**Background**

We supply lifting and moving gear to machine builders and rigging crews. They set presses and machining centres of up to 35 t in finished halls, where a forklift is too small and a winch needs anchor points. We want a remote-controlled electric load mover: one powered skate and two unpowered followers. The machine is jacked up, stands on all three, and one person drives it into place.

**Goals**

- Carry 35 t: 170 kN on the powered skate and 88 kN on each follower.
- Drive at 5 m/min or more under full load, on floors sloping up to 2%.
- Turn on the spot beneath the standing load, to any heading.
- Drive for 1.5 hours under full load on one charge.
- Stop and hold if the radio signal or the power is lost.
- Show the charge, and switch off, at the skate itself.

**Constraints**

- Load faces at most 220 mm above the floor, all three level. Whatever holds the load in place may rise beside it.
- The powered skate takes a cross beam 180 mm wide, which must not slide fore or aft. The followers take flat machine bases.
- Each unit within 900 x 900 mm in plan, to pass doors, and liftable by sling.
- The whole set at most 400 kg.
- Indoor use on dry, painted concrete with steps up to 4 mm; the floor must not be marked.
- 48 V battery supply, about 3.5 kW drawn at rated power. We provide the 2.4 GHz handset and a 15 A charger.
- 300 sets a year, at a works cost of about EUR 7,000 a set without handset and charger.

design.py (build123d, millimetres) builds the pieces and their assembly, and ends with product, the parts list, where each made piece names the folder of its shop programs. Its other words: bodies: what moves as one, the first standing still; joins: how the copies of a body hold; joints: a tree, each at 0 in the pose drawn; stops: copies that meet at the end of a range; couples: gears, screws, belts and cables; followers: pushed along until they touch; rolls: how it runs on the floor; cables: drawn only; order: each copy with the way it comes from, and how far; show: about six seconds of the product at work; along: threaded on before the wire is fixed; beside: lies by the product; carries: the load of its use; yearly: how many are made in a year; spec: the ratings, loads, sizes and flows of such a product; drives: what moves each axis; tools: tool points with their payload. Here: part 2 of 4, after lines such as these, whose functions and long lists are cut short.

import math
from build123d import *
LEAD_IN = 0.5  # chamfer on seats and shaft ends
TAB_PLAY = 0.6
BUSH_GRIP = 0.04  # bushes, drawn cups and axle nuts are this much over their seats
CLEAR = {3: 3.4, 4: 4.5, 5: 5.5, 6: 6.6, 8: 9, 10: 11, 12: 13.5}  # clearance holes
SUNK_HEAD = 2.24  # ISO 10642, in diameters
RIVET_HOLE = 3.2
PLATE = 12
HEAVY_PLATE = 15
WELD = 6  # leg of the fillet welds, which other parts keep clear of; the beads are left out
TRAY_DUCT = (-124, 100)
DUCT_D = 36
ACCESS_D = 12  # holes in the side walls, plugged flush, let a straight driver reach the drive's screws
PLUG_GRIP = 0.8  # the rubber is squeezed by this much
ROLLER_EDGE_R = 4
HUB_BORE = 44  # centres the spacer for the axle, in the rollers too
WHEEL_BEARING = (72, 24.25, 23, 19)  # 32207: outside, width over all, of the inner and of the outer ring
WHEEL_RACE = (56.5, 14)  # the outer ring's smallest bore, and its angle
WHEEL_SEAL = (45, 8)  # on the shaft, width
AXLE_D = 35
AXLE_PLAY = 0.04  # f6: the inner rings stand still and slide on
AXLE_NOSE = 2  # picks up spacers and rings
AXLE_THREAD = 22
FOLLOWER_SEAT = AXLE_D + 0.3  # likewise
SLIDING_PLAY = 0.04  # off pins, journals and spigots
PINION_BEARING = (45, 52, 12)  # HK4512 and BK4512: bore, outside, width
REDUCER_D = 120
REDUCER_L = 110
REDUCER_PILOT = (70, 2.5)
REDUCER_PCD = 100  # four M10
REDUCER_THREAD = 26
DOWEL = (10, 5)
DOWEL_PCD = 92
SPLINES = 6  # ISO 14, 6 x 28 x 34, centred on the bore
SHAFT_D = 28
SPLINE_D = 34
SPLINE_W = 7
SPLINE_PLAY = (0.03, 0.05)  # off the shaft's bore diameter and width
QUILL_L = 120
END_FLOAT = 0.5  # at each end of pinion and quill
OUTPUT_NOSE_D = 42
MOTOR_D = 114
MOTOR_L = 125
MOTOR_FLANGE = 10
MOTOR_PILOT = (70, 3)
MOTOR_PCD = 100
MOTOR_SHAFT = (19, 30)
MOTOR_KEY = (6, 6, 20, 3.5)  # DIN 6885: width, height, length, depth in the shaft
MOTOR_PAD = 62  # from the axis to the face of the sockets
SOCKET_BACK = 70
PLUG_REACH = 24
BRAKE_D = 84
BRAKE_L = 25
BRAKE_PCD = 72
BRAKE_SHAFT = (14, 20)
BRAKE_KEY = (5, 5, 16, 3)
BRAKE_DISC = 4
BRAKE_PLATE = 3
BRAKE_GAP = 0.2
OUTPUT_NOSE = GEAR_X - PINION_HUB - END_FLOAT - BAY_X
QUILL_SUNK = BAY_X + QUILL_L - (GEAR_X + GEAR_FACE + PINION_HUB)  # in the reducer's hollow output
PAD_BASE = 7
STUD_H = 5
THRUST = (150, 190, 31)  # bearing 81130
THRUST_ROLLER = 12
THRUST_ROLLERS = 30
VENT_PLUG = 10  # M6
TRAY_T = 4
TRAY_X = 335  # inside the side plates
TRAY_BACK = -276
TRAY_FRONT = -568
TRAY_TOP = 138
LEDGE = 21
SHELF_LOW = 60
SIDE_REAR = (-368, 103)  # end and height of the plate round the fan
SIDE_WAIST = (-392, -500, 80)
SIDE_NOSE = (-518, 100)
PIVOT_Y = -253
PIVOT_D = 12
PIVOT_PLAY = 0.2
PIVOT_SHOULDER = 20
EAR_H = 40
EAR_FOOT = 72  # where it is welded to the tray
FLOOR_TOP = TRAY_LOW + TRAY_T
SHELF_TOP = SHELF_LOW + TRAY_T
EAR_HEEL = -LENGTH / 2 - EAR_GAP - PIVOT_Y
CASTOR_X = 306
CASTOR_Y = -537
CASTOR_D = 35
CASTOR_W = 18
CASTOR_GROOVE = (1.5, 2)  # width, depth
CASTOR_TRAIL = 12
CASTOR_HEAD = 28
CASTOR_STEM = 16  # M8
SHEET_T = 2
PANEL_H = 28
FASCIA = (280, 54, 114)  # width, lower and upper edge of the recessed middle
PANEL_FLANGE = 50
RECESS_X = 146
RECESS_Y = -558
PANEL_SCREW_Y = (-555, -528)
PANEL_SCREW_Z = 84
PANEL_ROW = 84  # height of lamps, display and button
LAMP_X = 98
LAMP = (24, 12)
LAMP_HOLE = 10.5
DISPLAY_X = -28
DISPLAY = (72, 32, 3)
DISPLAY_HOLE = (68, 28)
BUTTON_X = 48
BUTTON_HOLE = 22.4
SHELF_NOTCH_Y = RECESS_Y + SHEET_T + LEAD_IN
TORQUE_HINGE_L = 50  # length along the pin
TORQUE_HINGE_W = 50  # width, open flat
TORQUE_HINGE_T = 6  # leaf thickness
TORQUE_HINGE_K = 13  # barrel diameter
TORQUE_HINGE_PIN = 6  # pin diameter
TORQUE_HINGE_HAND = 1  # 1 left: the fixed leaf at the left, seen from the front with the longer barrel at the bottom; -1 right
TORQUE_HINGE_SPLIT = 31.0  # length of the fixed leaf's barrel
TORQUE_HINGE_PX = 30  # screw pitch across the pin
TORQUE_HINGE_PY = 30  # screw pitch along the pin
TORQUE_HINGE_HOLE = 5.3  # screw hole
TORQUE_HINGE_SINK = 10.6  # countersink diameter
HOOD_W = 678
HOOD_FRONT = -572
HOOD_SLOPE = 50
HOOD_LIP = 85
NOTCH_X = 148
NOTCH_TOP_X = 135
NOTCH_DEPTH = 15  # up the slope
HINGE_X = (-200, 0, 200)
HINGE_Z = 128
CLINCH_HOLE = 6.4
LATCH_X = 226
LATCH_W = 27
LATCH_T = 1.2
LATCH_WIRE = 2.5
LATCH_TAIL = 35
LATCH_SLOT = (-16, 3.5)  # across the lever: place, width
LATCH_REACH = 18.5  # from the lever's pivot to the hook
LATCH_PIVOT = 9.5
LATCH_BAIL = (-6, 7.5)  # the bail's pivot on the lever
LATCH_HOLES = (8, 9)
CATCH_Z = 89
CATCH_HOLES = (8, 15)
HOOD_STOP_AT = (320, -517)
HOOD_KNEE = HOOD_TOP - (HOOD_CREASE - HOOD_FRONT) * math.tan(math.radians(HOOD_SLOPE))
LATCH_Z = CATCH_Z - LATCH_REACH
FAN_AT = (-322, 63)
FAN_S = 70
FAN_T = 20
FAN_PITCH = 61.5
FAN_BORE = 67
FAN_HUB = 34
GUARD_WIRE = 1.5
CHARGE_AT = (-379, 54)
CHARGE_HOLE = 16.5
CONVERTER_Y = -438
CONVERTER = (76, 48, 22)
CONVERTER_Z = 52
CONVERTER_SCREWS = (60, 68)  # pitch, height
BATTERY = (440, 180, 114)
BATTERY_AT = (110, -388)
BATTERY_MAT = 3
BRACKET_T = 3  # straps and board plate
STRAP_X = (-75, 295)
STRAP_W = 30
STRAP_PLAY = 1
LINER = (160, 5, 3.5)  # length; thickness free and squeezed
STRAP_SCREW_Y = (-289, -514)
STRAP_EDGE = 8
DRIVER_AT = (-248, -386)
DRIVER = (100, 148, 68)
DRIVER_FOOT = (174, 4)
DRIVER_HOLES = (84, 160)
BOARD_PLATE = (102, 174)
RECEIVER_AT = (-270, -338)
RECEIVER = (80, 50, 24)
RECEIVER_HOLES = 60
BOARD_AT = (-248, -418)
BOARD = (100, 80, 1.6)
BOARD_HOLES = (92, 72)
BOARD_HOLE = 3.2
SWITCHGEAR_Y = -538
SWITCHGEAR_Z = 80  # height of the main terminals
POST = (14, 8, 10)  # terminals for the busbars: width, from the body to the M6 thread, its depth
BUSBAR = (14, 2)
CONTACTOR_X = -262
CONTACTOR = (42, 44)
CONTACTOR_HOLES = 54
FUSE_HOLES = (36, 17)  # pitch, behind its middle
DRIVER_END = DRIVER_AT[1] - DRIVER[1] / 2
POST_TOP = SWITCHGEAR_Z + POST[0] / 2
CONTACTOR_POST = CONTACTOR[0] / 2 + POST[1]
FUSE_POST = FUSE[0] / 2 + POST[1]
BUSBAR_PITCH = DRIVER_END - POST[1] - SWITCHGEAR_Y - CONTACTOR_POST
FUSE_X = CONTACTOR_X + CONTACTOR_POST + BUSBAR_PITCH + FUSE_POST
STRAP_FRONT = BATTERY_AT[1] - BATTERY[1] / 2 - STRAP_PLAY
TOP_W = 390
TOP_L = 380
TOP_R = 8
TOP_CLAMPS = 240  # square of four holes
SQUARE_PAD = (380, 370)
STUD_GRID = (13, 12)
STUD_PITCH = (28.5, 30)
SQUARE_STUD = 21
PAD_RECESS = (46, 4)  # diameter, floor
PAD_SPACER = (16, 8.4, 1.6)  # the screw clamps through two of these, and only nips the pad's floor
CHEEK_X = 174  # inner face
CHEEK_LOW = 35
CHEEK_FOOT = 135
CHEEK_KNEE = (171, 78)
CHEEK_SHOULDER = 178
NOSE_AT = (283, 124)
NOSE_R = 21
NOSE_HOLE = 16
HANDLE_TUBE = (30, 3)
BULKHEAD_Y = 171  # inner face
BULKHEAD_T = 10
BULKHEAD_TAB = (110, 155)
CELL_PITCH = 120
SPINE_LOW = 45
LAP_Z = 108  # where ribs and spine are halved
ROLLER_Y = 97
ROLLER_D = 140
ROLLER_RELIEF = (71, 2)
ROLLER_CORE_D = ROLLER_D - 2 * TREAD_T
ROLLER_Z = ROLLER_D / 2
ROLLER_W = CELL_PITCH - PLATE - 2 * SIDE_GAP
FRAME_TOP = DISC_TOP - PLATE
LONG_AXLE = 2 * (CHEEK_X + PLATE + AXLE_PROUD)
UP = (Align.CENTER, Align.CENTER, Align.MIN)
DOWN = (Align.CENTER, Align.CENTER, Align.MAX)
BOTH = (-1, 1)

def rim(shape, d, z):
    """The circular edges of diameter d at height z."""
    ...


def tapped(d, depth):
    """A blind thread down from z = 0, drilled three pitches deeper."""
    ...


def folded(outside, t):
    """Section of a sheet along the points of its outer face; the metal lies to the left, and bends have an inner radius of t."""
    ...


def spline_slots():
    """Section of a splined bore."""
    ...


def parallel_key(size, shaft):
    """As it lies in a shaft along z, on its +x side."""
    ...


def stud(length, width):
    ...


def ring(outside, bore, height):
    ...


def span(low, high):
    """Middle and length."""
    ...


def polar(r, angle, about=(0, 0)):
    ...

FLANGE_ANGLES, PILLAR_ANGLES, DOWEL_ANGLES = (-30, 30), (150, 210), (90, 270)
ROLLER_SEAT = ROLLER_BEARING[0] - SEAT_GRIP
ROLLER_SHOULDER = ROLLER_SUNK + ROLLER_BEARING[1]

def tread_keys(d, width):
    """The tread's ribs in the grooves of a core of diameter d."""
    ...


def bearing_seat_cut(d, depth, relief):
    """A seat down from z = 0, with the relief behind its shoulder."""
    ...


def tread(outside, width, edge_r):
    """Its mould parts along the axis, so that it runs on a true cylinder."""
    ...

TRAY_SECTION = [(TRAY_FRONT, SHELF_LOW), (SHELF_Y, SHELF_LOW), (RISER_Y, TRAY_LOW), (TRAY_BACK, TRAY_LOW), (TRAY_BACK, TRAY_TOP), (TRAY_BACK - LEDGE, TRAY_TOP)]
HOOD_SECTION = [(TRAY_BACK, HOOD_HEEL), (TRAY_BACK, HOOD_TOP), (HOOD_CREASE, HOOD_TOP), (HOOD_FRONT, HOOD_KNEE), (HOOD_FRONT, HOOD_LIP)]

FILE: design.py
PANEL_SECTION = [(-TRAY_X, TRAY_FRONT + PANEL_FLANGE), (-TRAY_X, TRAY_FRONT), (-RECESS_X, TRAY_FRONT), (-RECESS_X, RECESS_Y), (RECESS_X, RECESS_Y), (RECESS_X, TRAY_FRONT), (TRAY_X, TRAY_FRONT), (TRAY_X, TRAY_FRONT + PANEL_FLANGE)]
STRAP_SECTION = [(STRAP_SCREW_Y[1] - STRAP_EDGE, SHELF_TOP), (STRAP_FRONT, SHELF_TOP), (STRAP_FRONT, TRAY_TOP), (STRAP_SCREW_Y[0] + STRAP_EDGE, TRAY_TOP)]

PILLARS = [(DRIVER_AT[0] + sx * DRIVER_HOLES[0] / 2, DRIVER_AT[1] + sy * DRIVER_HOLES[1] / 2) for sx in BOTH for sy in BOTH]
CONTACTOR_SCREWS = [(CONTACTOR_X + s * CONTACTOR_HOLES / 2, SWITCHGEAR_Y - s * 14) for s in BOTH]
FUSE_SCREWS = [(FUSE_X + s * FUSE_HOLES[0] / 2, SWITCHGEAR_Y + FUSE_HOLES[1]) for s in BOTH]
STRAP_SCREWS = [(x, y, z) for x in STRAP_X for y, z in zip(STRAP_SCREW_Y, (TRAY_TOP, SHELF_TOP))]
TRAY_THREADS = [(x, y, FLOOR_TOP) for x, y in PILLARS] + [(x, y, SHELF_TOP) for x, y in CONTACTOR_SCREWS + FUSE_SCREWS] + STRAP_SCREWS
SHELF_HOLES = [(s * x, y, SHELF_TOP) for s in BOTH for x, y in ((CASTOR_X, CASTOR_Y), HOOD_STOP_AT)]
TRAY_HINGE_HOLES, HOOD_HINGE_HOLES = ([(x + k * TORQUE_HINGE_PY / 2, HINGE_Z + s * TORQUE_HINGE_PX / 2) for x in HINGE_X for k in BOTH] for s in BOTH)
LATCH_RIVET_X = [s * LATCH_X + k * LATCH_HOLES[1] / 2 for s in BOTH for k in BOTH]
CATCH_RIVET_X = [s * LATCH_X + k * CATCH_HOLES[1] / 2 for s in BOTH for k in BOTH]
LATCH_RIVET_Z = LATCH_Z + LATCH_HOLES[0]
CATCH_RIVET_Z = CATCH_Z + CATCH_HOLES[0]


def facing_front(y):
    """A sketch plane at y, with x across and the height upward."""
    return Plane.XZ.offset(-y)


def make_tray_floor():
    with BuildPart() as floor:
        with BuildSketch(Plane.YZ):
            add(folded(TRAY_SECTION, TRAY_T))
        extrude(amount=TRAY_X, both=True)
        with BuildSketch(facing_front(TRAY_BACK)):
            with Locations(TRAY_DUCT):
                Circle(DUCT_D / 2)
            with Locations(*TRAY_HINGE_HOLES):
                Circle(CLINCH_HOLE / 2)
        extrude(amount=TRAY_T, mode=Mode.SUBTRACT)
        with BuildSketch(Plane.XY.offset(SHELF_LOW)):  # follows the panel's recess
            with Locations((0, TRAY_FRONT)):
                RectangleRounded(2 * RECESS_X, 2 * (SHELF_NOTCH_Y - TRAY_FRONT), TRAY_T)
        extrude(amount=TRAY_T, mode=Mode.SUBTRACT)
        with Locations(*TRAY_THREADS):
            Hole(4 / 2, TRAY_T)  # M4
        with Locations(*SHELF_HOLES):
            Hole(CLEAR[8] / 2, TRAY_T)
    return floor.part


FAN_SCREWS = [(FAN_AT[0] + sy * FAN_PITCH / 2, FAN_AT[1] + sz * FAN_PITCH / 2) for sy in BOTH for sz in BOTH]
CONVERTER_HOLES = [(CONVERTER_Y + s * CONVERTER_SCREWS[0] / 2, CONVERTER_SCREWS[1]) for s in BOTH]


def make_right_tray_side():
    """Drawn with x along the product and y as the height."""
    ledge_y = TRAY_BACK - LEDGE
    with BuildPart() as side:
        with BuildSketch() as face:
            Polygon(*TRAY_SECTION, (ledge_y, SIDE_REAR[1]), SIDE_REAR, (SIDE_WAIST[0], SIDE_WAIST[2]), SIDE_WAIST[1:], SIDE_NOSE, (TRAY_FRONT, SIDE_NOSE[1]), align=None)
            fillet(face.vertices().filter_by(lambda corner: corner.X < TRAY_BACK - 1), TRAY_T)
            fillet(face.vertices().group_by(Axis.X)[-1], 2 * TRAY_T)  # as the floor's bends
            with Locations(*[(y, PANEL_SCREW_Z) for y in PANEL_SCREW_Y]):
                Circle(CLEAR[4] / 2, mode=Mode.SUBTRACT)
        extrude(amount=TRAY_T)
    return side.part


def make_left_tray_side():
    with BuildPart() as side:
        add(make_right_tray_side())
        with Locations(FAN_AT):
            Hole(FAN_BORE / 2)
        with Locations(*FAN_SCREWS, *CONVERTER_HOLES):
            Hole(CLEAR[4] / 2)
        with Locations(CHARGE_AT):
            Hole(CHARGE_HOLE / 2)
    return side.part


def make_tray_ear():
    """The pivot is the origin; the heels at +x stop the tray against the chassis"""
    foot = TRAY_BACK - PIVOT_Y
    with BuildPart() as ear:
        with BuildSketch():
            Polygon((foot, -EAR_FOOT / 2), (EAR_HEEL, -EAR_H / 2), (EAR_HEEL, EAR_H / 2), (foot, EAR_FOOT / 2), align=None)
        extrude(amount=HEAVY_PLATE)
        Hole((PIVOT_D + PIVOT_PLAY) / 2)
    return ear.part


def make_front_panel():
    middle, height = span(*FASCIA[1:])
    with BuildPart() as panel:
        with BuildSketch(Plane.XY.offset(SHELF_TOP)):
            add(folded(PANEL_SECTION, SHEET_T))
        extrude(amount=PANEL_H)
        with BuildSketch(facing_front(RECESS_Y)):
            with Locations((0, middle)):
                RectangleRounded(FASCIA[0], height, 3)
        extrude(amount=-SHEET_T)
        with BuildSketch(facing_front(RECESS_Y)):
            with Locations((-LAMP_X, PANEL_ROW), (LAMP_X, PANEL_ROW)):
                Circle(LAMP_HOLE / 2)
            with Locations((DISPLAY_X, PANEL_ROW)):
                Rectangle(*DISPLAY_HOLE)
            with Locations((BUTTON_X, PANEL_ROW)):
                Circle(BUTTON_HOLE / 2)
        with BuildSketch(facing_front(TRAY_FRONT)):
            with Locations(*[(x, LATCH_RIVET_Z) for x in LATCH_RIVET_X]):
                Circle(RIVET_HOLE / 2)
        extrude(amount=-SHEET_T, mode=Mode.SUBTRACT)
        with BuildSketch(Plane.YZ.offset(-TRAY_X), Plane.YZ.offset(TRAY_X - SHEET_T)):
            with Locations(*[(y, PANEL_SCREW_Z) for y in PANEL_SCREW_Y]):
                Circle(CLEAR[4] / 2)
        extrude(amount=SHEET_T, mode=Mode.SUBTRACT)
    return panel.part


NOTCH_SQUARE = 2  # the notch runs square through the bend
NOTCH_SLOPE = [(-NOTCH_X, NOTCH_SQUARE), (-NOTCH_TOP_X, NOTCH_DEPTH), (NOTCH_TOP_X, NOTCH_DEPTH), (NOTCH_X, NOTCH_SQUARE)]


def make_hood():
    slope = Plane((0, HOOD_FRONT, HOOD_KNEE), x_dir=(1, 0, 0), z_dir=Vector(0, 0, 1).rotate(Axis.X, HOOD_SLOPE))
    with BuildPart() as hood:
        with BuildSketch(Plane.YZ):
            add(folded(HOOD_SECTION, SHEET_T))
        extrude(amount=HOOD_W / 2, both=True)
        with BuildSketch(slope):  # the notch that shows the panel
            Polygon((NOTCH_X, -HOOD_LIP), *NOTCH_SLOPE[::-1], (-NOTCH_X, -HOOD_LIP), align=None)
        extrude(amount=HOOD_KNEE - HOOD_LIP, both=True, mode=Mode.SUBTRACT)
        with BuildSketch(facing_front(HOOD_FRONT + SHEET_T)):
            with Locations(*[(x, CATCH_RIVET_Z) for x in CATCH_RIVET_X]):
                Circle(RIVET_HOLE / 2)
        with BuildSketch(facing_front(TRAY_BACK)):
            with Locations(*HOOD_HINGE_HOLES):
                Circle(CLEAR[5] / 2)
        extrude(amount=SHEET_T, mode=Mode.SUBTRACT)
    return hood.part


def make_battery_strap():
    with BuildPart() as strap:
        with BuildSketch(Plane.YZ):
            add(folded(STRAP_SECTION, BRACKET_T))
        extrude(amount=STRAP_W / 2, both=True)
        with Locations((0, STRAP_SCREW_Y[0], TRAY_TOP), (0, STRAP_SCREW_Y[1], SHELF_TOP)):
            Hole(CLEAR[5] / 2, BRACKET_T)  # roomy for the M4 screws
    return strap.part


def make_strap_liner():
    """Presses the pack onto its mat"""
    with BuildPart() as liner:
        Box(STRAP_W, LINER[0], LINER[1], align=UP)
    return liner.part


def make_battery_mat():
    with BuildPart() as mat:
        with BuildSketch():
            RectangleRounded(BATTERY[0] - 10, BATTERY[1] - 10, 5)
        extrude(amount=BATTERY_MAT)
    return mat.part


BOARD_POSTS = [(BOARD_AT[0] + sx * BOARD_HOLES[0] / 2, BOARD_AT[1] + sy * BOARD_HOLES[1] / 2) for sx in BOTH for sy in BOTH]
RECEIVER_SCREWS = [(RECEIVER_AT[0], RECEIVER_AT[1] + s * RECEIVER_HOLES / 2) for s in BOTH]
BOARD_PLATE_THREADS = [(x - DRIVER_AT[0], y - DRIVER_AT[1]) for x, y in BOARD_POSTS + RECEIVER_SCREWS]


def make_board_plate():
    """Carries the receiver and the control board above the driver"""
    with BuildPart() as plate:
        with BuildSketch():
            RectangleRounded(*BOARD_PLATE, 4)
            with GridLocations(*DRIVER_HOLES, 2, 2):
                Circle(CLEAR[4] / 2, mode=Mode.SUBTRACT)
        extrude(amount=BRACKET_T)
        with Locations(*BOARD_PLATE_THREADS):
            Hole(3 / 2)  # M3
    return plate.part


def make_busbar():
    """Its holes are the origin and a point on +x"""
    with BuildPart() as bar:
        with BuildSketch():
            with Locations((BUSBAR_PITCH / 2, 0)):
                RectangleRounded(BUSBAR_PITCH + BUSBAR[0], BUSBAR[0], 3)
            with Locations((0, 0), (BUSBAR_PITCH, 0)):
                Circle(CLEAR[6] / 2, mode=Mode.SUBTRACT)
        extrude(amount=BUSBAR[1])
    return bar.part


def make_control_board():
    with BuildPart() as board:
        with BuildSketch():
            Rectangle(*BOARD[:2])
            with GridLocations(*BOARD_HOLES, 2, 2):
                Circle(BOARD_HOLE / 2, mode=Mode.SUBTRACT)
        extrude(amount=BOARD[2])
    return board.part


# ---------------------------------------------------------------- followers
# The seats are bored in the loose plates; two dummy axles hold cheeks and ribs in line for welding.

TOP_CLAMP_HOLES = [(sx * TOP_CLAMPS / 2, sy * TOP_CLAMPS / 2) for sy in BOTH for sx in BOTH]


def make_follower_top():
    with BuildPart() as top:
        with BuildSketch():
            RectangleRounded(TOP_W, TOP_L, TOP_R)
        extrude(amount=PLATE)
        Hole(8 / 2)  # M8
        with Locations(*TOP_CLAMP_HOLES):
            Hole(CLEAR[6] / 2)  # for the mill's screws, under the pad
    return top.part


def make_follower_pad():
    spots = [spot for spot in GridLocations(*STUD_PITCH, *STUD_GRID).locations if spot.position.length > PAD_RECESS[0] / 2]
    with BuildPart() as pad:
        with BuildSketch():
            RectangleRounded(*SQUARE_PAD, TOP_R / 2)
        extrude(amount=PAD_BASE)
        with Locations(*[Pos(Z=PAD_BASE) * spot for spot in spots]):
            add(stud(SQUARE_STUD, SQUARE_STUD))
        with Locations((0, 0, PAD_BASE + STUD_H)):
            CounterBoreHole(PAD_SPACER[0] / 2 + 1, PAD_RECESS[0] / 2, PAD_BASE + STUD_H - PAD_RECESS[1])
    return pad.part


def on_nose(point, side):
    """Where a line from the point touches the nose's round end, above (1) or below (-1)."""
    away = Vector(point) - Vector(NOSE_AT)
    touch = Vector(NOSE_AT) + (away.normalized() * NOSE_R).rotate(Axis.Z, -side * math.degrees(math.acos(NOSE_R / away.length)))
    return touch.X, touch.Y


def make_follower_cheek():
    shoulder = (CHEEK_SHOULDER, FRAME_TOP)
    below, above = on_nose(CHEEK_KNEE, -1), on_nose(shoulder, 1)
    with BuildPart() as cheek:
        with BuildSketch():
            with BuildLine():
                Polyline((0, CHEEK_LOW), (CHEEK_FOOT, CHEEK_LOW), CHEEK_KNEE, below)
                ThreePointArc(below, (NOSE_AT[0] + NOSE_R, NOSE_AT[1]), above)
                Polyline(above, shoulder, (0, FRAME_TOP))
                mirror(about=Plane.YZ)
            make_face()
            with Locations(*[(s * NOSE_AT[0], NOSE_AT[1]) for s in BOTH]):
                Circle(NOSE_HOLE / 2, mode=Mode.SUBTRACT)
        extrude(amount=PLATE)
        with Locations(*[(s * ROLLER_Y, ROLLER_Z, PLATE) for s in BOTH]):
            CounterSinkHole(FOLLOWER_SEAT / 2, FOLLOWER_SEAT / 2 + LEAD_IN, counter_sink_angle=90)
    return cheek.part


def make_follower_rib():
    """Stands between two rollers, halved with the spine"""
    half = [(CHEEK_FOOT, CHEEK_LOW), CHEEK_KNEE, (BULKHEAD_Y, FRAME_TOP)]
    tab_middle, tab = span(*BULKHEAD_TAB)
    with BuildPart() as rib:
        with BuildSketch():
            Polygon(*half, *[(-x, y) for x, y in half[::-1]], align=None)
            with Locations((0, tab_middle)):
                Rectangle(2 * (BULKHEAD_Y + BULKHEAD_T), tab)
            with Locations((0, LAP_Z)):
                Rectangle(BULKHEAD_T + TAB_PLAY, FRAME_TOP, align=(Align.CENTER, Align.MIN), mode=Mode.SUBTRACT)
        extrude(amount=PLATE)
        with Locations(*[(s * ROLLER_Y, ROLLER_Z, PLATE) for s in BOTH]):
            CounterSinkHole(FOLLOWER_SEAT / 2, FOLLOWER_SEAT / 2 + LEAD_IN, counter_sink_angle=90)
    return rib.part


def make_follower_bulkhead():
    middle, height = span(CHEEK_KNEE[1], FRAME_TOP)
    slot_middle, slot = span(*BULKHEAD_TAB)
    with BuildPart() as wall:
        with BuildSketch():
            with Locations((0, middle)):
                Rectangle(2 * CHEEK_X, height)
            with Locations(*[(s * CELL_PITCH / 2, slot_middle) for s in BOTH]):
                Rectangle(PLATE + TAB_PLAY, slot + TAB_PLAY, mode=Mode.SUBTRACT)
        extrude(amount=BULKHEAD_T)
    return wall.part

def make_follower_spine():
    """Stands between the two axles; the notch on top clears the pad's screw"""
    middle, height = span(SPINE_LOW, FRAME_TOP)
    with BuildPart() as spine:
        with BuildSketch():
            with Locations((0, middle)):
                Rectangle(2 * CHEEK_X, height)
            with Locations(*[(s * CELL_PITCH / 2, LAP_Z) for s in BOTH]):
                Rectangle(PLATE + TAB_PLAY, FRAME_TOP, align=(Align.CENTER, Align.MAX), mode=Mode.SUBTRACT)
            with Locations((0, FRAME_TOP)):
                Circle(PLATE, mode=Mode.SUBTRACT)
        extrude(amount=BULKHEAD_T)
    return spine.part


def make_follower_handle():
    return ring(HANDLE_TUBE[0], HANDLE_TUBE[0] - 2 * HANDLE_TUBE[1], 2 * CHEEK_X)


def make_roller_axle():
    with BuildPart() as bar:
        Cylinder((AXLE_D - AXLE_PLAY) / 2, LONG_AXLE, align=UP)
        chamfer(bar.edges().filter_by(GeomType.CIRCLE), AXLE_NOSE)
        with Locations(Pos(Z=LONG_AXLE), Rot(X=180)):
            add(tapped(10, AXLE_THREAD), mode=Mode.SUBTRACT)
    return bar.part


def make_roller_core():
    with BuildPart() as core:
        add(ring(ROLLER_CORE_D, HUB_BORE, ROLLER_W))
        with Locations(Pos(Z=ROLLER_W), Rot(X=180)):
            add(bearing_seat_cut(ROLLER_SEAT, ROLLER_SHOULDER, ROLLER_RELIEF), mode=Mode.SUBTRACT)
        chamfer(rim(core, ROLLER_SEAT, 0) + rim(core, ROLLER_SEAT, ROLLER_W), LEAD_IN)
        add(tread_keys(ROLLER_CORE_D, ROLLER_W), mode=Mode.SUBTRACT)
    return core.part


def make_roller_tread():
    return tread(ROLLER_D, ROLLER_W, ROLLER_EDGE_R)


# ---------------------------------------------------------------- bought: fasteners

CAP_HEADS = {3: (5.5, 3, 2.5), 4: (7, 4, 3), 6: (10, 6, 5), 10: (16, 10, 8), 12: (18, 12, 10)}  # ISO 4762: diameter, height, key
BUTTON_HEADS = {3: (5.7, 1.65, 2), 4: (7.6, 2.2, 2.5), 6: (10.5, 3.3, 4), 8: (14, 4.4, 5), 10: (17.5, 5.5, 6)}  # ISO 7380
LOCK_NUTS = {4: (7, 3.2, 5), 5: (8, 4.7, 6.2), 8: (13, 6.8, 9.2), 24: (36, 21.5, 28.7)}  # ISO 10511: flats, hexagon, over all

HEX_BOLT = (13, 5.3, 100)  # ISO 4017, M8: flats, head, length
HEX_NUT = 6.8  # ISO 4032, M8
PILLAR_NUT = (16, 8.4)  # ISO 4032, M10: flats, height


def hexagon(flats, height):
    with BuildPart() as bar:
        with BuildSketch():
            RegularPolygon(flats / 2, 6, major_radius=False)
        extrude(amount=height)
    return bar.part


def cap_screw(d, length):
    head, height, key = CAP_HEADS[d]
    with BuildPart() as screw:
        Cylinder(head / 2, height, align=UP)
        chamfer(rim(screw, head, height), height / 10)
        Cylinder(d / 2, length, align=DOWN)
        with Locations((0, 0, height / 2)):
            add(hexagon(key, height), mode=Mode.SUBTRACT)
    return screw.part


def button_screw(d, length):
    head, height, key = BUTTON_HEADS[d]
    with BuildPart() as screw:
        with BuildSketch(Plane.XZ):
            with BuildLine():
                Polyline((0.2 * head, height), (0, height), (0, -length), (d / 2, -length), (d / 2, 0), (head / 2, 0), (head / 2, 0.15 * height))
                RadiusArc((head / 2, 0.15 * height), (0.2 * head, height), -0.6 * head)
            make_face()
        revolve(axis=Axis.Z)
        with Locations((0, 0, 0.4 * height)):
            add(hexagon(key, height), mode=Mode.SUBTRACT)
    return screw.part


HINGE_SCREW_Y = TRAY_BACK + TORQUE_HINGE_T + (SUNK_HEAD * 5 - TORQUE_HINGE_SINK) / 2


def sunk_screw(d, length):
    with BuildPart() as screw:
        Cone(d / 2, SUNK_HEAD * d / 2, (SUNK_HEAD - 1) * d / 2, align=DOWN)
        Cylinder(d / 2, length, align=DOWN)
        with Locations((0, 0, -0.44 * d)):
            add(hexagon(0.6 * d, d), mode=Mode.SUBTRACT)
    return screw.part


def make_vent_plug():
    with BuildPart() as screw:
        Cylinder(6 / 2, VENT_PLUG, align=DOWN)
        with Locations((0, 0, -3.5)):
            add(hexagon(3, 3.5), mode=Mode.SUBTRACT)
    return screw.part


def make_hood_stop():
    with BuildPart() as bolt:
        add(hexagon(*HEX_BOLT[:2]))
        Cylinder(8 / 2, HEX_BOLT[2], align=DOWN)
    return bolt.part


def make_clinch_nut():
    with BuildPart() as nut:
        Cylinder(8.7 / 2, 2, align=UP)
        Cylinder(CLINCH_HOLE / 2, 0.9, align=DOWN)
        Hole(5 / 2)
    return nut.part


def lock_nut(d):
    flats, height, over_all = LOCK_NUTS[d]
    with BuildPart() as nut:
        add(hexagon(flats, height))
        Cylinder(0.45 * flats, over_all, align=UP)
        Hole(d / 2)
    return nut.part


def panel_nut(d, flats, height):
    with BuildPart() as nut:
        add(hexagon(flats, height))
        Hole(d / 2)
    return nut.part


def rivet(grip):
    with BuildPart() as one:
        with BuildSketch(Plane.XZ):
            with BuildLine():
                RadiusArc((0, 1.8), (2.6, 0), 2.8)
                Polyline((2.6, 0), (1.5, 0), (1.5, -grip), (2.6, -grip))
                RadiusArc((2.6, -grip), (0, -grip - 1.8), 2.8)
                Line((0, -grip - 1.8), (0, 1.8))
            make_face()
        revolve(axis=Axis.Z)
    return one.part


def standoff(d, flats, height, stud_l):
    with BuildPart() as post:
        add(hexagon(flats, height))
        Cylinder(d / 2, stud_l, align=DOWN)
        with Locations((0, 0, height)):
            Cylinder(d / 2, stud_l, align=DOWN, mode=Mode.SUBTRACT)
    return post.part


def make_pivot_screw():
    """ISO 7379; the shoulder stands on z = 0."""
    with BuildPart() as screw:
        Cylinder(PIVOT_D / 2, PIVOT_SHOULDER, align=UP)
        Cylinder(10 / 2, 16, align=DOWN)
        with Locations((0, 0, PIVOT_SHOULDER)):
            Cylinder(18 / 2, 9, align=UP)
        with Locations((0, 0, PIVOT_SHOULDER + 4)):
            add(hexagon(6, 5), mode=Mode.SUBTRACT)
    return screw.part


GREASE_NIPPLE_D = 6  # thread, major diameter
GREASE_NIPPLE_DEEP = 5.5  # length of the thread
GREASE_NIPPLE_AF = 7  # hexagon, across flats
GREASE_NIPPLE_BODY = 3  # height of the hexagon
GREASE_NIPPLE_ANGLE = 0  # the head's lean from the thread's axis
GREASE_NIPPLE_Z = 3  # height at which the head's axis leaves the thread's
GREASE_NIPPLE_OUT = 0  # along the head's axis to its foot
GREASE_NIPPLE_HEAD = 6.5  # diameter of the head's bead, which the coupler grips


def make_grease_nipple_nipple():
    lean = math.radians(GREASE_NIPPLE_ANGLE)
    along = (math.sin(lean), 0, math.cos(lean))
    with BuildPart() as nipple:
        Cylinder(GREASE_NIPPLE_D / 2, GREASE_NIPPLE_DEEP, align=(Align.CENTER, Align.CENTER, Align.MAX))
        chamfer(nipple.edges().group_by(Axis.Z)[0], 0.6)
        with BuildSketch():
            RegularPolygon(GREASE_NIPPLE_AF / 2, 6, major_radius=False, rotation=30)  # a flat faces +x
        extrude(amount=GREASE_NIPPLE_BODY)
        with BuildSketch(Plane(origin=(0, 0, GREASE_NIPPLE_Z), x_dir=(along[2], 0, -along[0]), z_dir=(0, -1, 0))):  # half the head
            f = GREASE_NIPPLE_OUT
            Polygon((0, 0), (3, 0), (3, f), (2.45, f + 1.4), (2.45, f + 2.8), (GREASE_NIPPLE_HEAD / 2, f + 3.8), (GREASE_NIPPLE_HEAD / 2, f + 4.9), (1.6, f + 7.5), (0, f + 7.5), align=None)
        revolve(axis=Axis((0, 0, GREASE_NIPPLE_Z), along))
        with Locations(Plane(origin=(0, 0, GREASE_NIPPLE_Z), x_dir=(along[2], 0, -along[0]), z_dir=along).offset(GREASE_NIPPLE_OUT + 7.5)):
            Cylinder(1, 1, mode=Mode.SUBTRACT)
            with Locations((0, 0, -0.9)):
                Sphere(0.9)  # the ball that closes it
        with Locations((0, 0, -GREASE_NIPPLE_DEEP)):
            Cylinder(1.25, GREASE_NIPPLE_DEEP + GREASE_NIPPLE_Z, align=(Align.CENTER, Align.CENTER, Align.MIN), mode=Mode.SUBTRACT)
    return nipple.part


def make_access_plug():
    """Its head lies inside the wall, its end flush outside."""
    with BuildPart() as plug:
        Cylinder(ACCESS_D / 2 + 1.5, 1, align=DOWN)
        Cylinder((ACCESS_D + PLUG_GRIP) / 2, PLATE, align=UP)
        with Locations((0, 0, PLATE - 1)):
            Cylinder(ACCESS_D / 2 - 1, PLATE, align=DOWN, mode=Mode.SUBTRACT)
    return plug.part


GROMMET_BORE = 31
DUCT_LANES = {  # across, up, diameter
    "right motor": (6.8, -6, 12), "left motor": (-6.8, -6, 12), "right Hall": (3.2, 9.5, 5), "left Hall": (-3.2, 9.5, 5),
    "right brake": (-9.5, 6.5, 4), "left brake": (9.5, 6.5, 4),
}


def grommet(wall, holes):
    with BuildPart() as rubber:
        with Locations((0, 0, -2)):
            Cylinder(DUCT_D / 2 + 3, wall + 4, align=UP)
        add(ring(DUCT_D + 8, DUCT_D, wall), mode=Mode.SUBTRACT)
        for x, y, d in holes:
            with Locations((x, y)):
                Hole(d / 2)
    return rubber.part


# ---------------------------------------------------------------- bought: bearings


def inner_ring(size):
    return ring(size[2], AXLE_D, size[1])


def outer_ring(size):
    """With its rolling elements and seals."""
    outside, width, over_inner, inside = size
    with BuildPart() as race:
        add(ring(outside, inside, width))
        with Locations((0, 0, 0.5)):
            add(ring(inside, over_inner + 0.1, width - 1))
    return race.part


def race_r(z):
    return WHEEL_RACE[0] / 2 + z * math.tan(math.radians(WHEEL_RACE[1]))


def make_wheel_bearing_outer_ring():
    """Both rings are drawn from this one's back."""
    outside, _, _, width = WHEEL_BEARING
    with BuildPart() as cup:
        Cylinder(outside / 2, width, align=UP)
        Cone(race_r(0), race_r(width), width, align=UP, mode=Mode.SUBTRACT)
    return cup.part


def make_wheel_bearing_inner_ring():
    """With its rollers and cage."""
    _, over_all, width, cup = WHEEL_BEARING
    with BuildPart() as cone:
        with Locations((0, 0, over_all)):
            Cylinder(44 / 2, width, align=DOWN)
            Cylinder(53 / 2, width / 2, align=DOWN)
        with Locations((0, 0, 2.5)):
            Cone(race_r(2.5) - 0.05, race_r(cup) - 0.05, cup - 2.5, align=UP)
        Hole(AXLE_D / 2)
    return cone.part


def make_wheel_seal():
    """Its outer face lies on z = 0."""
    r, outside, width = WHEEL_SEAL[0] / 2, WHEEL_BEARING[0] / 2, WHEEL_SEAL[1]
    with BuildPart() as seal:
        with BuildSketch(Plane.XZ):
            Polygon((r + 1.5, 0), (outside, 0), (outside, width), (outside - 2.5, width), (outside - 2.5, 2), (r + 3, 2), (r + 3, width - 0.5), (r + 1.5, width - 0.5), (r, 0.7 * width), (r + 1.5, 2), align=None)
        revolve(axis=Axis.Z)
    return seal.part


def needle_bearing(closed):
    """Cup and needles; the open end lies on z = 0."""
    bore, outside, width = PINION_BEARING
    with BuildPart() as cup:
        Cylinder((outside + BUSH_GRIP) / 2, width, align=UP)
        Cylinder(bore / 2, width - closed, align=UP, mode=Mode.SUBTRACT)
    return cup.part


THRUST_R = (THRUST[0] + THRUST[1]) / 4
THRUST_WASHER = (THRUST[2] - THRUST_ROLLER) / 2


def make_thrust_rollers():
    with BuildPart() as rollers:
        Cylinder(THRUST[1] / 2, THRUST_ROLLER / 2)  # the cage, guided by the seat
        Hole(THRUST[0] / 2)
        with PolarLocations(THRUST_R, THRUST_ROLLERS):
            Cylinder(THRUST_ROLLER / 2 - 0.02, THRUST_ROLLER, rotation=(0, 90, 0))
    return rollers.part


# ---------------------------------------------------------------- bought: gearmotor
# Each part has its mounting face on z = 0 and the output toward +z.

MOTOR_KEY_Z = MOTOR_SHAFT[1] / 2 + MOTOR_PILOT[1]
BRAKE_KEY_Z = -MOTOR_L - BRAKE_SHAFT[1] / 2
REDUCER_SCREWS = [polar(REDUCER_PCD / 2, angle) for angle in FLANGE_ANGLES + PILLAR_ANGLES]
MOTOR_SCREWS = PolarLocations(MOTOR_PCD / 2, 4, 45).locations
BRAKE_SCREWS = PolarLocations(BRAKE_PCD / 2, 3, -90).locations


def make_reducer_housing():
    with BuildPart() as housing:
        Cylinder(REDUCER_D / 2, REDUCER_L, align=DOWN)
        chamfer(rim(housing, REDUCER_D, 0), WELD)
        Cylinder((REDUCER_PILOT[0] - SLIDING_PLAY) / 2, REDUCER_PILOT[1], align=UP)
        with Locations(*[polar(DOWEL_PCD / 2, angle) for angle in DOWEL_ANGLES]):
            Cylinder((DOWEL[0] - SLIDING_PLAY) / 2, DOWEL[1], align=UP)
        with Locations(*REDUCER_SCREWS):
            add(tapped(10, REDUCER_THREAD), mode=Mode.SUBTRACT)
        Hole(45.1 / 2)  # bearings and seals
        with Locations((0, 0, -34)):
            Cylinder(100 / 2, 54, align=DOWN, mode=Mode.SUBTRACT)  # ring gear
        with Locations(Location((0, 0, -REDUCER_L), (180, 0, 0))):
            Cylinder((MOTOR_PILOT[0] + SLIDING_PLAY) / 2, MOTOR_PILOT[1] + 1, align=DOWN, mode=Mode.SUBTRACT)
            with Locations(*MOTOR_SCREWS):
                add(tapped(6, 14), mode=Mode.SUBTRACT)
    return housing.part


def make_reducer_output():
    with BuildPart() as output:
        Cylinder(45 / 2, 50, align=DOWN)
        Cylinder(OUTPUT_NOSE_D / 2, OUTPUT_NOSE, align=UP)
        with Locations((0, 0, -34.1)):
            Cylinder(94 / 2, 16, align=DOWN)  # carrier
            with PolarLocations(30, 4):
                Cylinder(36 / 2, 36, align=DOWN)  # planets
        extrude(spline_slots(), amount=QUILL_SUNK + END_FLOAT, both=True, mode=Mode.SUBTRACT)
    return output.part


def make_quill():
    """Floats in the splines of reducer and pinion, between the output's floor and the closed needle bearing."""
    with BuildPart() as shaft:
        Cylinder(SPLINE_D / 2, QUILL_L, align=UP)
        chamfer(shaft.edges().filter_by(GeomType.CIRCLE), 1)
        with BuildSketch():
            Circle((SHAFT_D - SPLINE_PLAY[0]) / 2)
            with PolarLocations(SPLINE_D / 2, SPLINES):
                Rectangle(SPLINE_D / 2, SPLINE_W - SPLINE_PLAY[1])
        extrude(amount=QUILL_L, mode=Mode.INTERSECT)
    return shaft.part


def make_reducer_input():
    """Drawn from the motor's face."""
    with BuildPart() as hub:
        with Locations((0, 0, MOTOR_PILOT[1] + 2)):
            Cylinder(45 / 2, 30, align=UP)
            Cylinder(22 / 2, 54, align=UP)  # sun
        with Locations((0, 0, 22.1)):
            Cylinder(94 / 2, 17, align=UP)  # first two stages
        Cylinder(MOTOR_SHAFT[0] / 2, MOTOR_SHAFT[1] + 2, align=UP, mode=Mode.SUBTRACT)
        Box(MOTOR_SHAFT[0] / 2 + 2.8, MOTOR_KEY[0], MOTOR_SHAFT[1] + 2, align=(Align.MIN, Align.CENTER, Align.MIN), mode=Mode.SUBTRACT)
    return hub.part


def make_motor_stator():
    with BuildPart() as stator:
        Cylinder(MOTOR_D / 2, MOTOR_L, align=DOWN)
        Cylinder(MOTOR_PILOT[0] / 2, MOTOR_PILOT[1], align=UP)
        with Locations((MOTOR_PAD, 2, -SOCKET_BACK)):
            Box(20, 54, 36, align=(Align.MAX, Align.CENTER, Align.CENTER))  # terminal box
        with BuildSketch(Plane.XY.offset(-MOTOR_FLANGE)):  # channels for the flange screws
            with PolarLocations(MOTOR_PCD / 2 + 6, 4, 45):
                SlotCenterToCenter(12, 13)
        extrude(amount=-MOTOR_L, mode=Mode.SUBTRACT)
        with Locations(*MOTOR_SCREWS):
            Hole(CLEAR[6] / 2)
        Hole(25.1 / 2)  # bearings
        with Locations((0, 0, -16)):
            Cylinder(60 / 2, MOTOR_L - 34, align=DOWN, mode=Mode.SUBTRACT)
        with Locations(*[Pos(Z=-MOTOR_L) * spot * Rot(X=180) for spot in BRAKE_SCREWS]):
            add(tapped(4, 11), mode=Mode.SUBTRACT)
    return stator.part


def make_motor_rotor():
    with BuildPart() as rotor:
        Cylinder(MOTOR_SHAFT[0] / 2, MOTOR_SHAFT[1], align=UP)
        Cylinder(25 / 2, MOTOR_L - 1, align=DOWN)
        Cylinder(BRAKE_SHAFT[0] / 2, MOTOR_L + BRAKE_SHAFT[1], align=DOWN)
        with Locations((0, 0, -16.1)):
            Cylinder(59 / 2, MOTOR_L - 34.2, align=DOWN)  # magnets
        with Locations((0, 0, MOTOR_KEY_Z)):
            add(parallel_key(MOTOR_KEY, MOTOR_SHAFT[0]), mode=Mode.SUBTRACT)
        with Locations((0, 0, BRAKE_KEY_Z)):
            add(parallel_key(BRAKE_KEY, BRAKE_SHAFT[0]), mode=Mode.SUBTRACT)
    return rotor.part


def angled_plug(socket):
    """Stands on z = 0; the cable leaves toward +x."""
    _, outlet, d = socket
    with BuildPart() as plug:
        Cylinder(d / 2, outlet + d / 2, align=UP)
        fillet(rim(plug, d, outlet + d / 2), d / 5)
        with Locations(Location((0, 0, outlet), (0, 90, 0))):
            Cylinder(0.36 * d, PLUG_REACH, align=UP)
    return plug.part


def make_brake_body():
    """The brake's three parts stand on the motor's back, z pointing away from it."""
    low = BRAKE_DISC + BRAKE_PLATE + BRAKE_GAP
    with BuildPart() as body:
        with Locations((0, 0, low)):
            add(ring(BRAKE_D, 25, BRAKE_L - low))
        chamfer(rim(body, BRAKE_D, BRAKE_L), LEAD_IN)
        with Locations(*BRAKE_SCREWS):
            Cylinder(8 / 2, low, align=UP)
        with Locations(*[Pos(Z=BRAKE_L) * spot for spot in BRAKE_SCREWS]):
            CounterSinkHole(4.3 / 2, SUNK_HEAD * 4 / 2, counter_sink_angle=90)
    return body.part


def make_brake_plate():
    with BuildPart() as plate:
        with Locations((0, 0, BRAKE_DISC)):
            add(ring(BRAKE_D - 1, 25, BRAKE_PLATE))
        with Locations(*BRAKE_SCREWS):
            Hole(8.4 / 2)
    return plate.part


def make_brake_rotor():
    with BuildPart() as rotor:
        Cylinder(62 / 2, BRAKE_DISC, align=UP)
        Cylinder(24 / 2, 18, align=UP)
        Hole(BRAKE_SHAFT[0] / 2)
        Box(BRAKE_SHAFT[0] / 2 + 2.3, BRAKE_KEY[0], 18, align=(Align.MAX, Align.CENTER, Align.MIN), mode=Mode.SUBTRACT)
    return rotor.part


# ---------------------------------------------------------------- bought: castor, hinge and latch

CASTOR_AXLE = (CASTOR_TRAIL, 0, CASTOR_D / 2 - SHELF_LOW)


def make_castor_head():
    """Seats on z = 0; the wheel trails toward +x."""
    with BuildPart() as head:
        Cylinder(CASTOR_HEAD / 2, 4, align=DOWN)
        Cylinder(9 / 2, 8, align=DOWN)
        with Locations((0, 0, -6.4)):
            Cylinder(14 / 2, 2, align=DOWN)
        Cylinder(8 / 2, CASTOR_STEM, align=UP)
    return head.part


def make_castor_fork():
    hub = CASTOR_W + 2
    with BuildPart() as fork:
        with BuildSketch(Plane.XY.offset(-4.2)):
            Circle(CASTOR_HEAD / 2)
            Rectangle(20, hub + 4)
            Circle(9.2 / 2, mode=Mode.SUBTRACT)
        extrude(amount=-2)
        with BuildSketch(*[Plane.XZ.offset(s * (hub + 2) / 2) for s in BOTH]):
            with Locations((0, -5.2)):
                Rectangle(20, 2)
            with Locations(CASTOR_AXLE[::2]):
                Circle(6)
            make_hull()
        extrude(amount=1, both=True)
        with Locations(Location(CASTOR_AXLE, (90, 0, 0))):
            Cylinder(5 / 2, hub + 4)
            with Locations(*[(0, 0, s * (hub / 2 + 3)) for s in BOTH]):
                Cylinder(8 / 2, 2)
    return fork.part


def make_castor_wheel():
    with BuildPart() as wheel:
        with Locations(Location(CASTOR_AXLE, (90, 0, 0))):
            Cylinder(CASTOR_D / 2, CASTOR_W)
            fillet(wheel.edges().filter_by(GeomType.CIRCLE), 3)
            Cylinder(CASTOR_D, CASTOR_GROOVE[0], mode=Mode.SUBTRACT)
            Cylinder(CASTOR_D / 2 - CASTOR_GROOVE[1], CASTOR_GROOVE[0])
            Cylinder(12 / 2, CASTOR_W + 1.6)
            Cylinder(5.2 / 2, CASTOR_W + 2, mode=Mode.SUBTRACT)
    return wheel.part


def torque_hinge_helper(side, low, high):
    """A leaf whose barrel reaches from low to high along the pin."""
    inner = TORQUE_HINGE_K / 2 + 0.3
    with BuildPart() as leaf:
        with Locations((side * (TORQUE_HINGE_W / 2 + inner) / 2, 0, TORQUE_HINGE_T / 2)):
            Box(TORQUE_HINGE_W / 2 - inner, TORQUE_HINGE_L, TORQUE_HINGE_T)
        fillet(leaf.edges().filter_by(Axis.Z).sort_by(lambda e: side * e.center().X)[-2:], 3)
        chamfer(leaf.faces().sort_by(Axis.Z)[-1].edges().sort_by(lambda e: side * e.center().X)[1:], 0.6)
        with Locations((side * (inner + 0.1) / 2, (low + high) / 2, TORQUE_HINGE_T / 2)):
            Box(inner + 0.1, high - low, TORQUE_HINGE_T)
        with Locations(Location((0, (low + high) / 2, TORQUE_HINGE_K / 2), (90, 0, 0))):
            Cylinder(TORQUE_HINGE_K / 2, high - low)
            Cylinder(TORQUE_HINGE_PIN / 2 + 0.02, high - low, mode=Mode.SUBTRACT)
        with Locations((side * TORQUE_HINGE_PX / 2, -TORQUE_HINGE_PY / 2, TORQUE_HINGE_T), (side * TORQUE_HINGE_PX / 2, TORQUE_HINGE_PY / 2, TORQUE_HINGE_T)):
            CounterSinkHole(TORQUE_HINGE_HOLE / 2, TORQUE_HINGE_SINK / 2, counter_sink_angle=90)
    return leaf.part


def make_torque_hinge_fixed_leaf():
    return torque_hinge_helper(-TORQUE_HINGE_HAND, -TORQUE_HINGE_L / 2, TORQUE_HINGE_SPLIT - TORQUE_HINGE_L / 2)


def make_torque_hinge_moving_leaf():
    return torque_hinge_helper(TORQUE_HINGE_HAND, TORQUE_HINGE_SPLIT - TORQUE_HINGE_L / 2 + 0.2, TORQUE_HINGE_L / 2)


def make_torque_hinge_pin():
    with BuildPart() as pin:
        with Locations(Location((0, 0, TORQUE_HINGE_K / 2), (90, 0, 0))):
            Cylinder(TORQUE_HINGE_PIN / 2, TORQUE_HINGE_L - 1)  # held in the fixed leaf; the moving one rubs on it
    return pin.part


LEVER_W = LATCH_W - 2 * LATCH_WIRE - 2
LEVER_R = 5.5


def make_latch_base():
    """The latch's parts have the panel at z = 0 and the hook toward +x."""
    wide, ear = LEVER_W - 2 * LATCH_T - 0.3, LEVER_R - LATCH_T - 0.3
    with BuildPart() as base:
        with BuildSketch(Plane.XZ):
            with Locations((0, LATCH_PIVOT)):
                Circle(ear)
            Rectangle(2 * ear, LATCH_PIVOT, align=(Align.CENTER, Align.MIN))
        extrude(amount=wide / 2, both=True)
        with Locations((0, 0, LATCH_T)):
            Box(3 * ear, wide - 2 * LATCH_T, 2 * LATCH_PIVOT, align=UP, mode=Mode.SUBTRACT)
        Box(12, wide, LATCH_T, align=(Align.MIN, Align.CENTER, Align.MIN))
        with Locations(*[(LATCH_HOLES[0], s * LATCH_HOLES[1] / 2) for s in BOTH]):
            Hole(RIVET_HOLE / 2)
        with Locations(Location((0, 0, LATCH_PIVOT), (90, 0, 0))):
            Cylinder(3 / 2, LEVER_W + 1)
    return base.part


def make_latch_lever():
    top = LATCH_PIVOT + LEVER_R
    with BuildPart() as lever:
        with BuildSketch(Plane.XZ):
            with Locations((0, LATCH_PIVOT)):
                Circle(LEVER_R)
            with Locations(LATCH_BAIL):
                Circle(LATCH_WIRE / 2 + LATCH_T)
            with Locations((-0.72 * LATCH_TAIL, top - LATCH_T)):
                Circle(LATCH_T)
            make_hull()
        extrude(amount=LEVER_W / 2, both=True)
        with Locations((0, 0, top - LATCH_T)):
            Box(2 * LATCH_TAIL, LEVER_W - 2 * LATCH_T, top, align=DOWN, mode=Mode.SUBTRACT)
        with Locations((LATCH_TAIL / 2, 0, top)):
            Box(LATCH_TAIL, LEVER_W - 2 * LATCH_T, top, mode=Mode.SUBTRACT)
        with BuildSketch(Plane.XZ):  # finger tab
            Polygon(*[(-f * LATCH_TAIL, top + k * LATCH_T) for f, k in ((0.7, -1), (0.85, -1), (1, 1), (1, 2), (0.85, 0), (0.7, 0))], align=None)
        extrude(amount=LATCH_W / 2 - 1, both=True)
        with Locations((LATCH_SLOT[0], 0, top)):
            Box(LATCH_SLOT[1], LEVER_W - 4 * LATCH_T, 4 * LATCH_T, mode=Mode.SUBTRACT)
        with BuildSketch(Plane.XZ):
            with Locations((0, LATCH_PIVOT)):
                Circle(3.1 / 2)
            with Locations(LATCH_BAIL):
                Circle(LATCH_WIRE / 2 + 0.05)
        extrude(amount=LEVER_W, both=True, mode=Mode.SUBTRACT)
    return lever.part


def make_latch_bail():
    (back, z), y, front = LATCH_BAIL, (LATCH_W - LATCH_WIRE) / 2, LATCH_REACH + LATCH_WIRE / 2
    tip = LEVER_W / 2 - LATCH_T - 1
    with BuildPart() as bail:
        with BuildLine() as path:
            FilletPolyline((back, -tip, z), (back, -y, z), (front, -y, z), (front, y, z), (back, y, z), (back, tip, z), radius=0.7 * LATCH_WIRE)
        with BuildSketch(Plane((back, -tip, z), z_dir=(0, 1, 0))):
            Circle(LATCH_WIRE / 2)
        sweep(path=path.wire())
    return bail.part


def make_latch_catch():
    """The bail bears at x = 0."""
    hook = LATCH_BAIL[1] - (TRAY_FRONT - HOOD_FRONT) + LATCH_WIRE / 2
    with BuildPart() as catch:
        with BuildSketch():
            with Locations((6.3, 0)):
                RectangleRounded(12.2, LATCH_W - 3, 2)
            with Locations(*[(CATCH_HOLES[0], s * CATCH_HOLES[1] / 2) for s in BOTH]):
                Circle(RIVET_HOLE / 2, mode=Mode.SUBTRACT)
        extrude(amount=LATCH_T)
        with BuildSketch(Plane.XZ):
            Polygon((-LATCH_T, 0), (1, 0), (1, LATCH_T), (0, LATCH_T), (0, hook), (1, hook + 1.5), (0, hook + 2.2), (-LATCH_T, hook + 0.4), align=None)
        extrude(amount=LEVER_W / 2 - 2, both=True)
    return catch.part


# ---------------------------------------------------------------- bought: electrics
# Panel parts seat on z = 0 and face +z; the others stand on z = 0.

LAMP_STEM = 18
DISPLAY_DEPTH = 20
BUTTON_DEPTH = 37


def make_lamp_body():
    with BuildPart() as lamp:
        Cylinder(LAMP[0] / 2, LAMP[1], align=UP)
        Cylinder(10 / 2, LAMP_STEM, align=DOWN)
        with Locations((0, 0, LAMP[1])):
            Cylinder(LAMP[0] / 2 - 1, 2, align=DOWN, mode=Mode.SUBTRACT)
    return lamp.part


def make_lamp_lens():
    with BuildPart() as lens:
        with Locations((0, 0, LAMP[1] - 2)):
            Cylinder(LAMP[0] / 2 - 1, 5, align=UP)
        fillet(lens.edges().sort_by(Axis.Z)[-1], 2.8)
    return lens.part


def make_display_case():
    with BuildPart() as case:
        with BuildSketch():
            RectangleRounded(*DISPLAY[:2], 2)
        extrude(amount=DISPLAY[2])
        Box(DISPLAY_HOLE[0] - 0.2, DISPLAY_HOLE[1] - 0.2, DISPLAY_DEPTH, align=DOWN)
        with Locations((0, 2, DISPLAY[2])):
            Box(52, 18, 1, align=DOWN, mode=Mode.SUBTRACT)
        with Locations((-10, -11, DISPLAY[2]), (10, -11, DISPLAY[2])):
            Cylinder(2, 0.6, align=UP)  # keys
        for s in BOTH:  # sprung barbs
            with Locations((s * (DISPLAY_HOLE[0] / 2 - 2.3), 0, 0)):
                Box(2, 14, DISPLAY_DEPTH, align=DOWN, mode=Mode.SUBTRACT)
            with Locations(*[(s * (DISPLAY_HOLE[0] / 2 - 1), k * 6.5, 0) for k in BOTH]):
                Box(2, 1, DISPLAY_DEPTH, align=DOWN, mode=Mode.SUBTRACT)
            with BuildSketch(Plane.XZ):
                edge = DISPLAY_HOLE[0] / 2
                Polygon((s * (edge - 0.5), -SHEET_T), (s * (edge + 0.6), -SHEET_T), (s * (edge - 0.5), -SHEET_T - 6), align=None)
            extrude(amount=6, both=True)
    return case.part


def make_display_glass():
    with BuildPart() as glass:
        with Locations((0, 2, DISPLAY[2] - 1)):
            Box(52, 18, 0.6, align=UP)
    return glass.part


def make_button_body():
    with BuildPart() as body:
        Cylinder(25 / 2, 2.2, align=UP)
        chamfer(rim(body, 25, 2.2), 0.8)
        Cylinder(22 / 2, 16, align=DOWN)
        Cylinder(20 / 2, 30, align=DOWN)
        with GridLocations(5.5, 0, 3, 1):
            Box(0.5, 2.8, BUTTON_DEPTH, align=DOWN)
        with Locations((0, 0, -3.4)):
            Cylinder(17.2 / 2, 9, align=UP, mode=Mode.SUBTRACT)
    return body.part


def make_button_cap():
    with BuildPart() as cap:
        with Locations((0, 0, -0.3)):
            Cylinder(17 / 2, 2.8, align=UP)
        fillet(cap.edges().sort_by(Axis.Z)[-1], 0.25)
    return cap.part


CHARGE_DEPTH = 14


def make_charge_socket():
    """Its contacts are sleeves, sunk in the insulator."""
    with BuildPart() as socket:
        Cylinder(19 / 2, 2, align=UP)
        Cylinder(15 / 2, 7, align=UP)
        Cylinder(16 / 2, CHARGE_DEPTH, align=DOWN)
        with Locations((0, 0, 7)):
            with GridLocations(6, 0, 2, 1):
                Hole(2.5 / 2, 8)
            with Locations((0, -4), (0, 0), (0, 4)):
                Hole(1.2 / 2, 8)
    return socket.part


def make_charge_cap():
    with BuildPart() as cap:
        with Locations((0, 0, 2)):
            Cylinder(17.5 / 2, 6.5, align=UP)
            Cylinder(15 / 2, 5.6, align=UP, mode=Mode.SUBTRACT)
        chamfer(cap.edges().sort_by(Axis.Z)[-1], 1)
    return cap.part


def make_fan_frame():
    with BuildPart() as frame:
        with BuildSketch():
            RectangleRounded(FAN_S, FAN_S, 4)
            Circle(FAN_BORE / 2, mode=Mode.SUBTRACT)
            with GridLocations(FAN_PITCH, FAN_PITCH, 2, 2):
                Circle(4.3 / 2, mode=Mode.SUBTRACT)
        extrude(amount=FAN_T)
        with BuildSketch():  # motor and struts
            Circle(FAN_HUB / 2)
            Rectangle(FAN_S - 1, 4)
            Rectangle(4, FAN_S - 1)
        extrude(amount=3)
        Cylinder(3 / 2, FAN_T - 4, align=UP)
    return frame.part


def make_fan_rotor():
    middle, height = span(3.2, FAN_T - 0.5)
    with BuildPart() as rotor:
        with Locations((0, 0, middle)):
            Cylinder(FAN_HUB / 2, height)
            with PolarLocations((FAN_HUB + FAN_BORE) / 4 - 2, 7):
                Box((FAN_BORE - FAN_HUB) / 2 + 1, 17, 1, rotation=(50, 0, 0))
        Cylinder(3.1 / 2, FAN_T - 3.9, align=UP, mode=Mode.SUBTRACT)
    return rotor.part


def make_fan_guard():
    with BuildPart() as guard:
        with BuildSketch():
            for d in (FAN_BORE + 2, FAN_BORE - 11, FAN_BORE - 23):
                Circle(d / 2)
                Circle(d / 2 - GUARD_WIRE, mode=Mode.SUBTRACT)
            Circle(FAN_HUB / 2)
            with PolarLocations(0, 2, 45, 180):
                Rectangle(FAN_PITCH * math.sqrt(2), GUARD_WIRE)
            with GridLocations(FAN_PITCH, FAN_PITCH, 2, 2):
                Circle(8 / 2)
                Circle(CLEAR[4] / 2, mode=Mode.SUBTRACT)
        extrude(amount=GUARD_WIRE)
    return guard.part


BATTERY_END = BATTERY_AT[0] - BATTERY[0] / 2
BATTERY_PLUG = (BATTERY_END - 12, -430, 115)  # middle of the two-pole plug
BATTERY_PLUG_L = 60
CHARGE_PORT = (BATTERY_END - 8, -355, 112)
CHARGE_FUSE = (14, 36, 16)


def make_battery():
    """Drawn where it stands; the straps lie in two grooves."""
    with BuildPart() as pack:
        with Locations((*BATTERY_AT, FLOOR_TOP + BATTERY_MAT)):
            Box(*BATTERY, align=UP)
        fillet(pack.edges(), 4)
        with BuildSketch(*[Plane.YZ.offset(x) for x in STRAP_X]):
            with Locations((BATTERY_AT[1], TRAY_TOP - LINER[2])):
                Rectangle(BATTERY[1] + 2, 12, align=(Align.CENTER, Align.MIN))
        extrude(amount=STRAP_W / 2 + STRAP_PLAY, both=True, mode=Mode.SUBTRACT)
        with Locations((BATTERY_PLUG[0], BATTERY_PLUG[1] + BATTERY_PLUG_L / 4, BATTERY_PLUG[2])):
            Box(24, BATTERY_PLUG_L / 2, 38)  # main socket
        with Locations(CHARGE_PORT):
            Box(16, 16, 16)
    return pack.part


def make_battery_plug():
    with BuildPart() as plug:
        Box(20, BATTERY_PLUG_L / 2, 36, align=(Align.CENTER, Align.MAX, Align.CENTER))
        fillet(plug.edges().filter_by(Axis.Y), 4)
    return plug.part


def make_charge_fuse():
    """Plugs onto the pack's charge port, at x = 0."""
    with BuildPart() as holder:
        Box(*CHARGE_FUSE, align=(Align.MAX, Align.CENTER, Align.CENTER))
        fillet(holder.edges().filter_by(Axis.X), 3)
    return holder.part


def post():
    """A terminal for a busbar; its thread goes down from the origin, its unit lies at -x."""
    with BuildPart() as block:
        with Locations((POST[0] / 2, 0, 0)):
            Box(POST[0] + POST[1], POST[0], POST[0], align=(Align.MAX, Align.CENTER, Align.MAX))
        Cylinder(6 / 2, POST[2], align=DOWN, mode=Mode.SUBTRACT)
    return block.part


CONTACTOR_POSTS = [Pos(Z=POST_TOP - SHELF_TOP) * Rot(Z=turn) * Pos(X=CONTACTOR_POST) for turn in (0, 90)]
FUSE_BLOCK_POST = Pos(-FUSE_POST, 0, POST_TOP - SHELF_TOP) * Rot(Z=180)
DRIVER_POST = Pos(CONTACTOR_X, DRIVER_END - POST[1], POST_TOP) * Rot(Z=-90)
DRIVER_SIDE = DRIVER_AT[0] + DRIVER[0] / 2

DRIVER_PLUGS = {  # y, z, diameter and length of the plugs on its right side
    "left motor": (-337, 66, 20, 14),
    "left Hall": (-360, 79, 12, 14),
    "right motor": (-385, 66, 20, 14),
    "right Hall": (-410, 81, 12, 14),
    "signals": (-434, 70, 12, 14),
    "link": (-451, 70, 10, 14),
}
DRIVER_MINUS = CONTACTOR_X + 26
POLE_L = 8


def make_driver():
    """Drawn where it stands; the fins look toward the fan."""
    with BuildPart() as driver:
        with BuildSketch(Plane.XY.offset(FLOOR_TOP)):
            with Locations(DRIVER_AT):
                RectangleRounded(DRIVER[0], DRIVER_FOOT[0], 4)
            with Locations(*PILLARS):
                Circle(CLEAR[4] / 2, mode=Mode.SUBTRACT)
        extrude(amount=DRIVER_FOOT[1])
        with Locations((*DRIVER_AT, FLOOR_TOP)):
            Box(*DRIVER, align=UP)
        with Locations(*[(DRIVER_AT[0] - DRIVER[0] / 2, DRIVER_AT[1], FLOOR_TOP + z) for z in range(10, DRIVER[2] - 4, 9)]):
            Box(56, DRIVER[1], 6, mode=Mode.SUBTRACT)
        for y, z, d, length in DRIVER_PLUGS.values():
            with Locations(Location((DRIVER_SIDE, y, z), (0, 90, 0))):
                Cylinder(d / 2, length, align=UP)
        with Locations(Location((DRIVER_MINUS, DRIVER_END, SWITCHGEAR_Z), (90, 0, 0))):
            Cylinder(16 / 2, POLE_L, align=UP)
        with Locations(DRIVER_POST):
            add(post())
    return driver.part


def make_receiver():
    with BuildPart() as receiver:
        Box(*RECEIVER, align=UP)
        fillet(receiver.edges().filter_by(Axis.Z), 4)
        with BuildSketch():
            SlotCenterToCenter(RECEIVER_HOLES, 12, rotation=90)
            with GridLocations(0, RECEIVER_HOLES, 1, 2):
                Circle(CLEAR[3] / 2, mode=Mode.SUBTRACT)
        extrude(amount=2)
        with Locations(Location((RECEIVER[0] / 2, 0, RECEIVER[2] / 2), (0, 90, 0))):
            Cylinder(12 / 2, 8, align=UP)  # plug
    return receiver.part


def make_aerial():
    with BuildPart() as aerial:
        add(hexagon(8, 7))
        Cylinder(8 / 2, 27, align=UP)
        fillet(aerial.edges().sort_by(Axis.Z)[-1], 1.5)
    return aerial.part


def make_converter():
    with BuildPart() as converter:
        Box(*CONVERTER, align=UP)
        fillet(converter.edges().filter_by(Axis.Z), 3)
        with Locations(*[(0, y, CONVERTER[2]) for y in (-16, -8, 0, 8, 16)]):
            Box(CONVERTER[0], 4, 6, mode=Mode.SUBTRACT)  # fins
        with Locations(*[(y - CONVERTER_Y, z - CONVERTER_Z) for y, z in CONVERTER_HOLES]):
            Cylinder(4 / 2, 8, align=UP, mode=Mode.SUBTRACT)  # M4
    return converter.part


def make_contactor():
    d, height = CONTACTOR
    with BuildPart() as contactor:
        Cylinder(d / 2, height, align=UP)
        fillet(rim(contactor, d, height), 3)
        with BuildSketch():
            SlotCenterPoint((0, 0), (CONTACTOR_SCREWS[1][0] - CONTACTOR_X, CONTACTOR_SCREWS[1][1] - SWITCHGEAR_Y), 12)
            with Locations(*[(x - CONTACTOR_X, y - SWITCHGEAR_Y) for x, y in CONTACTOR_SCREWS]):
                Circle(CLEAR[4] / 2, mode=Mode.SUBTRACT)
        extrude(amount=3)
        with Locations(*CONTACTOR_POSTS):
            add(post())
    return contactor.part
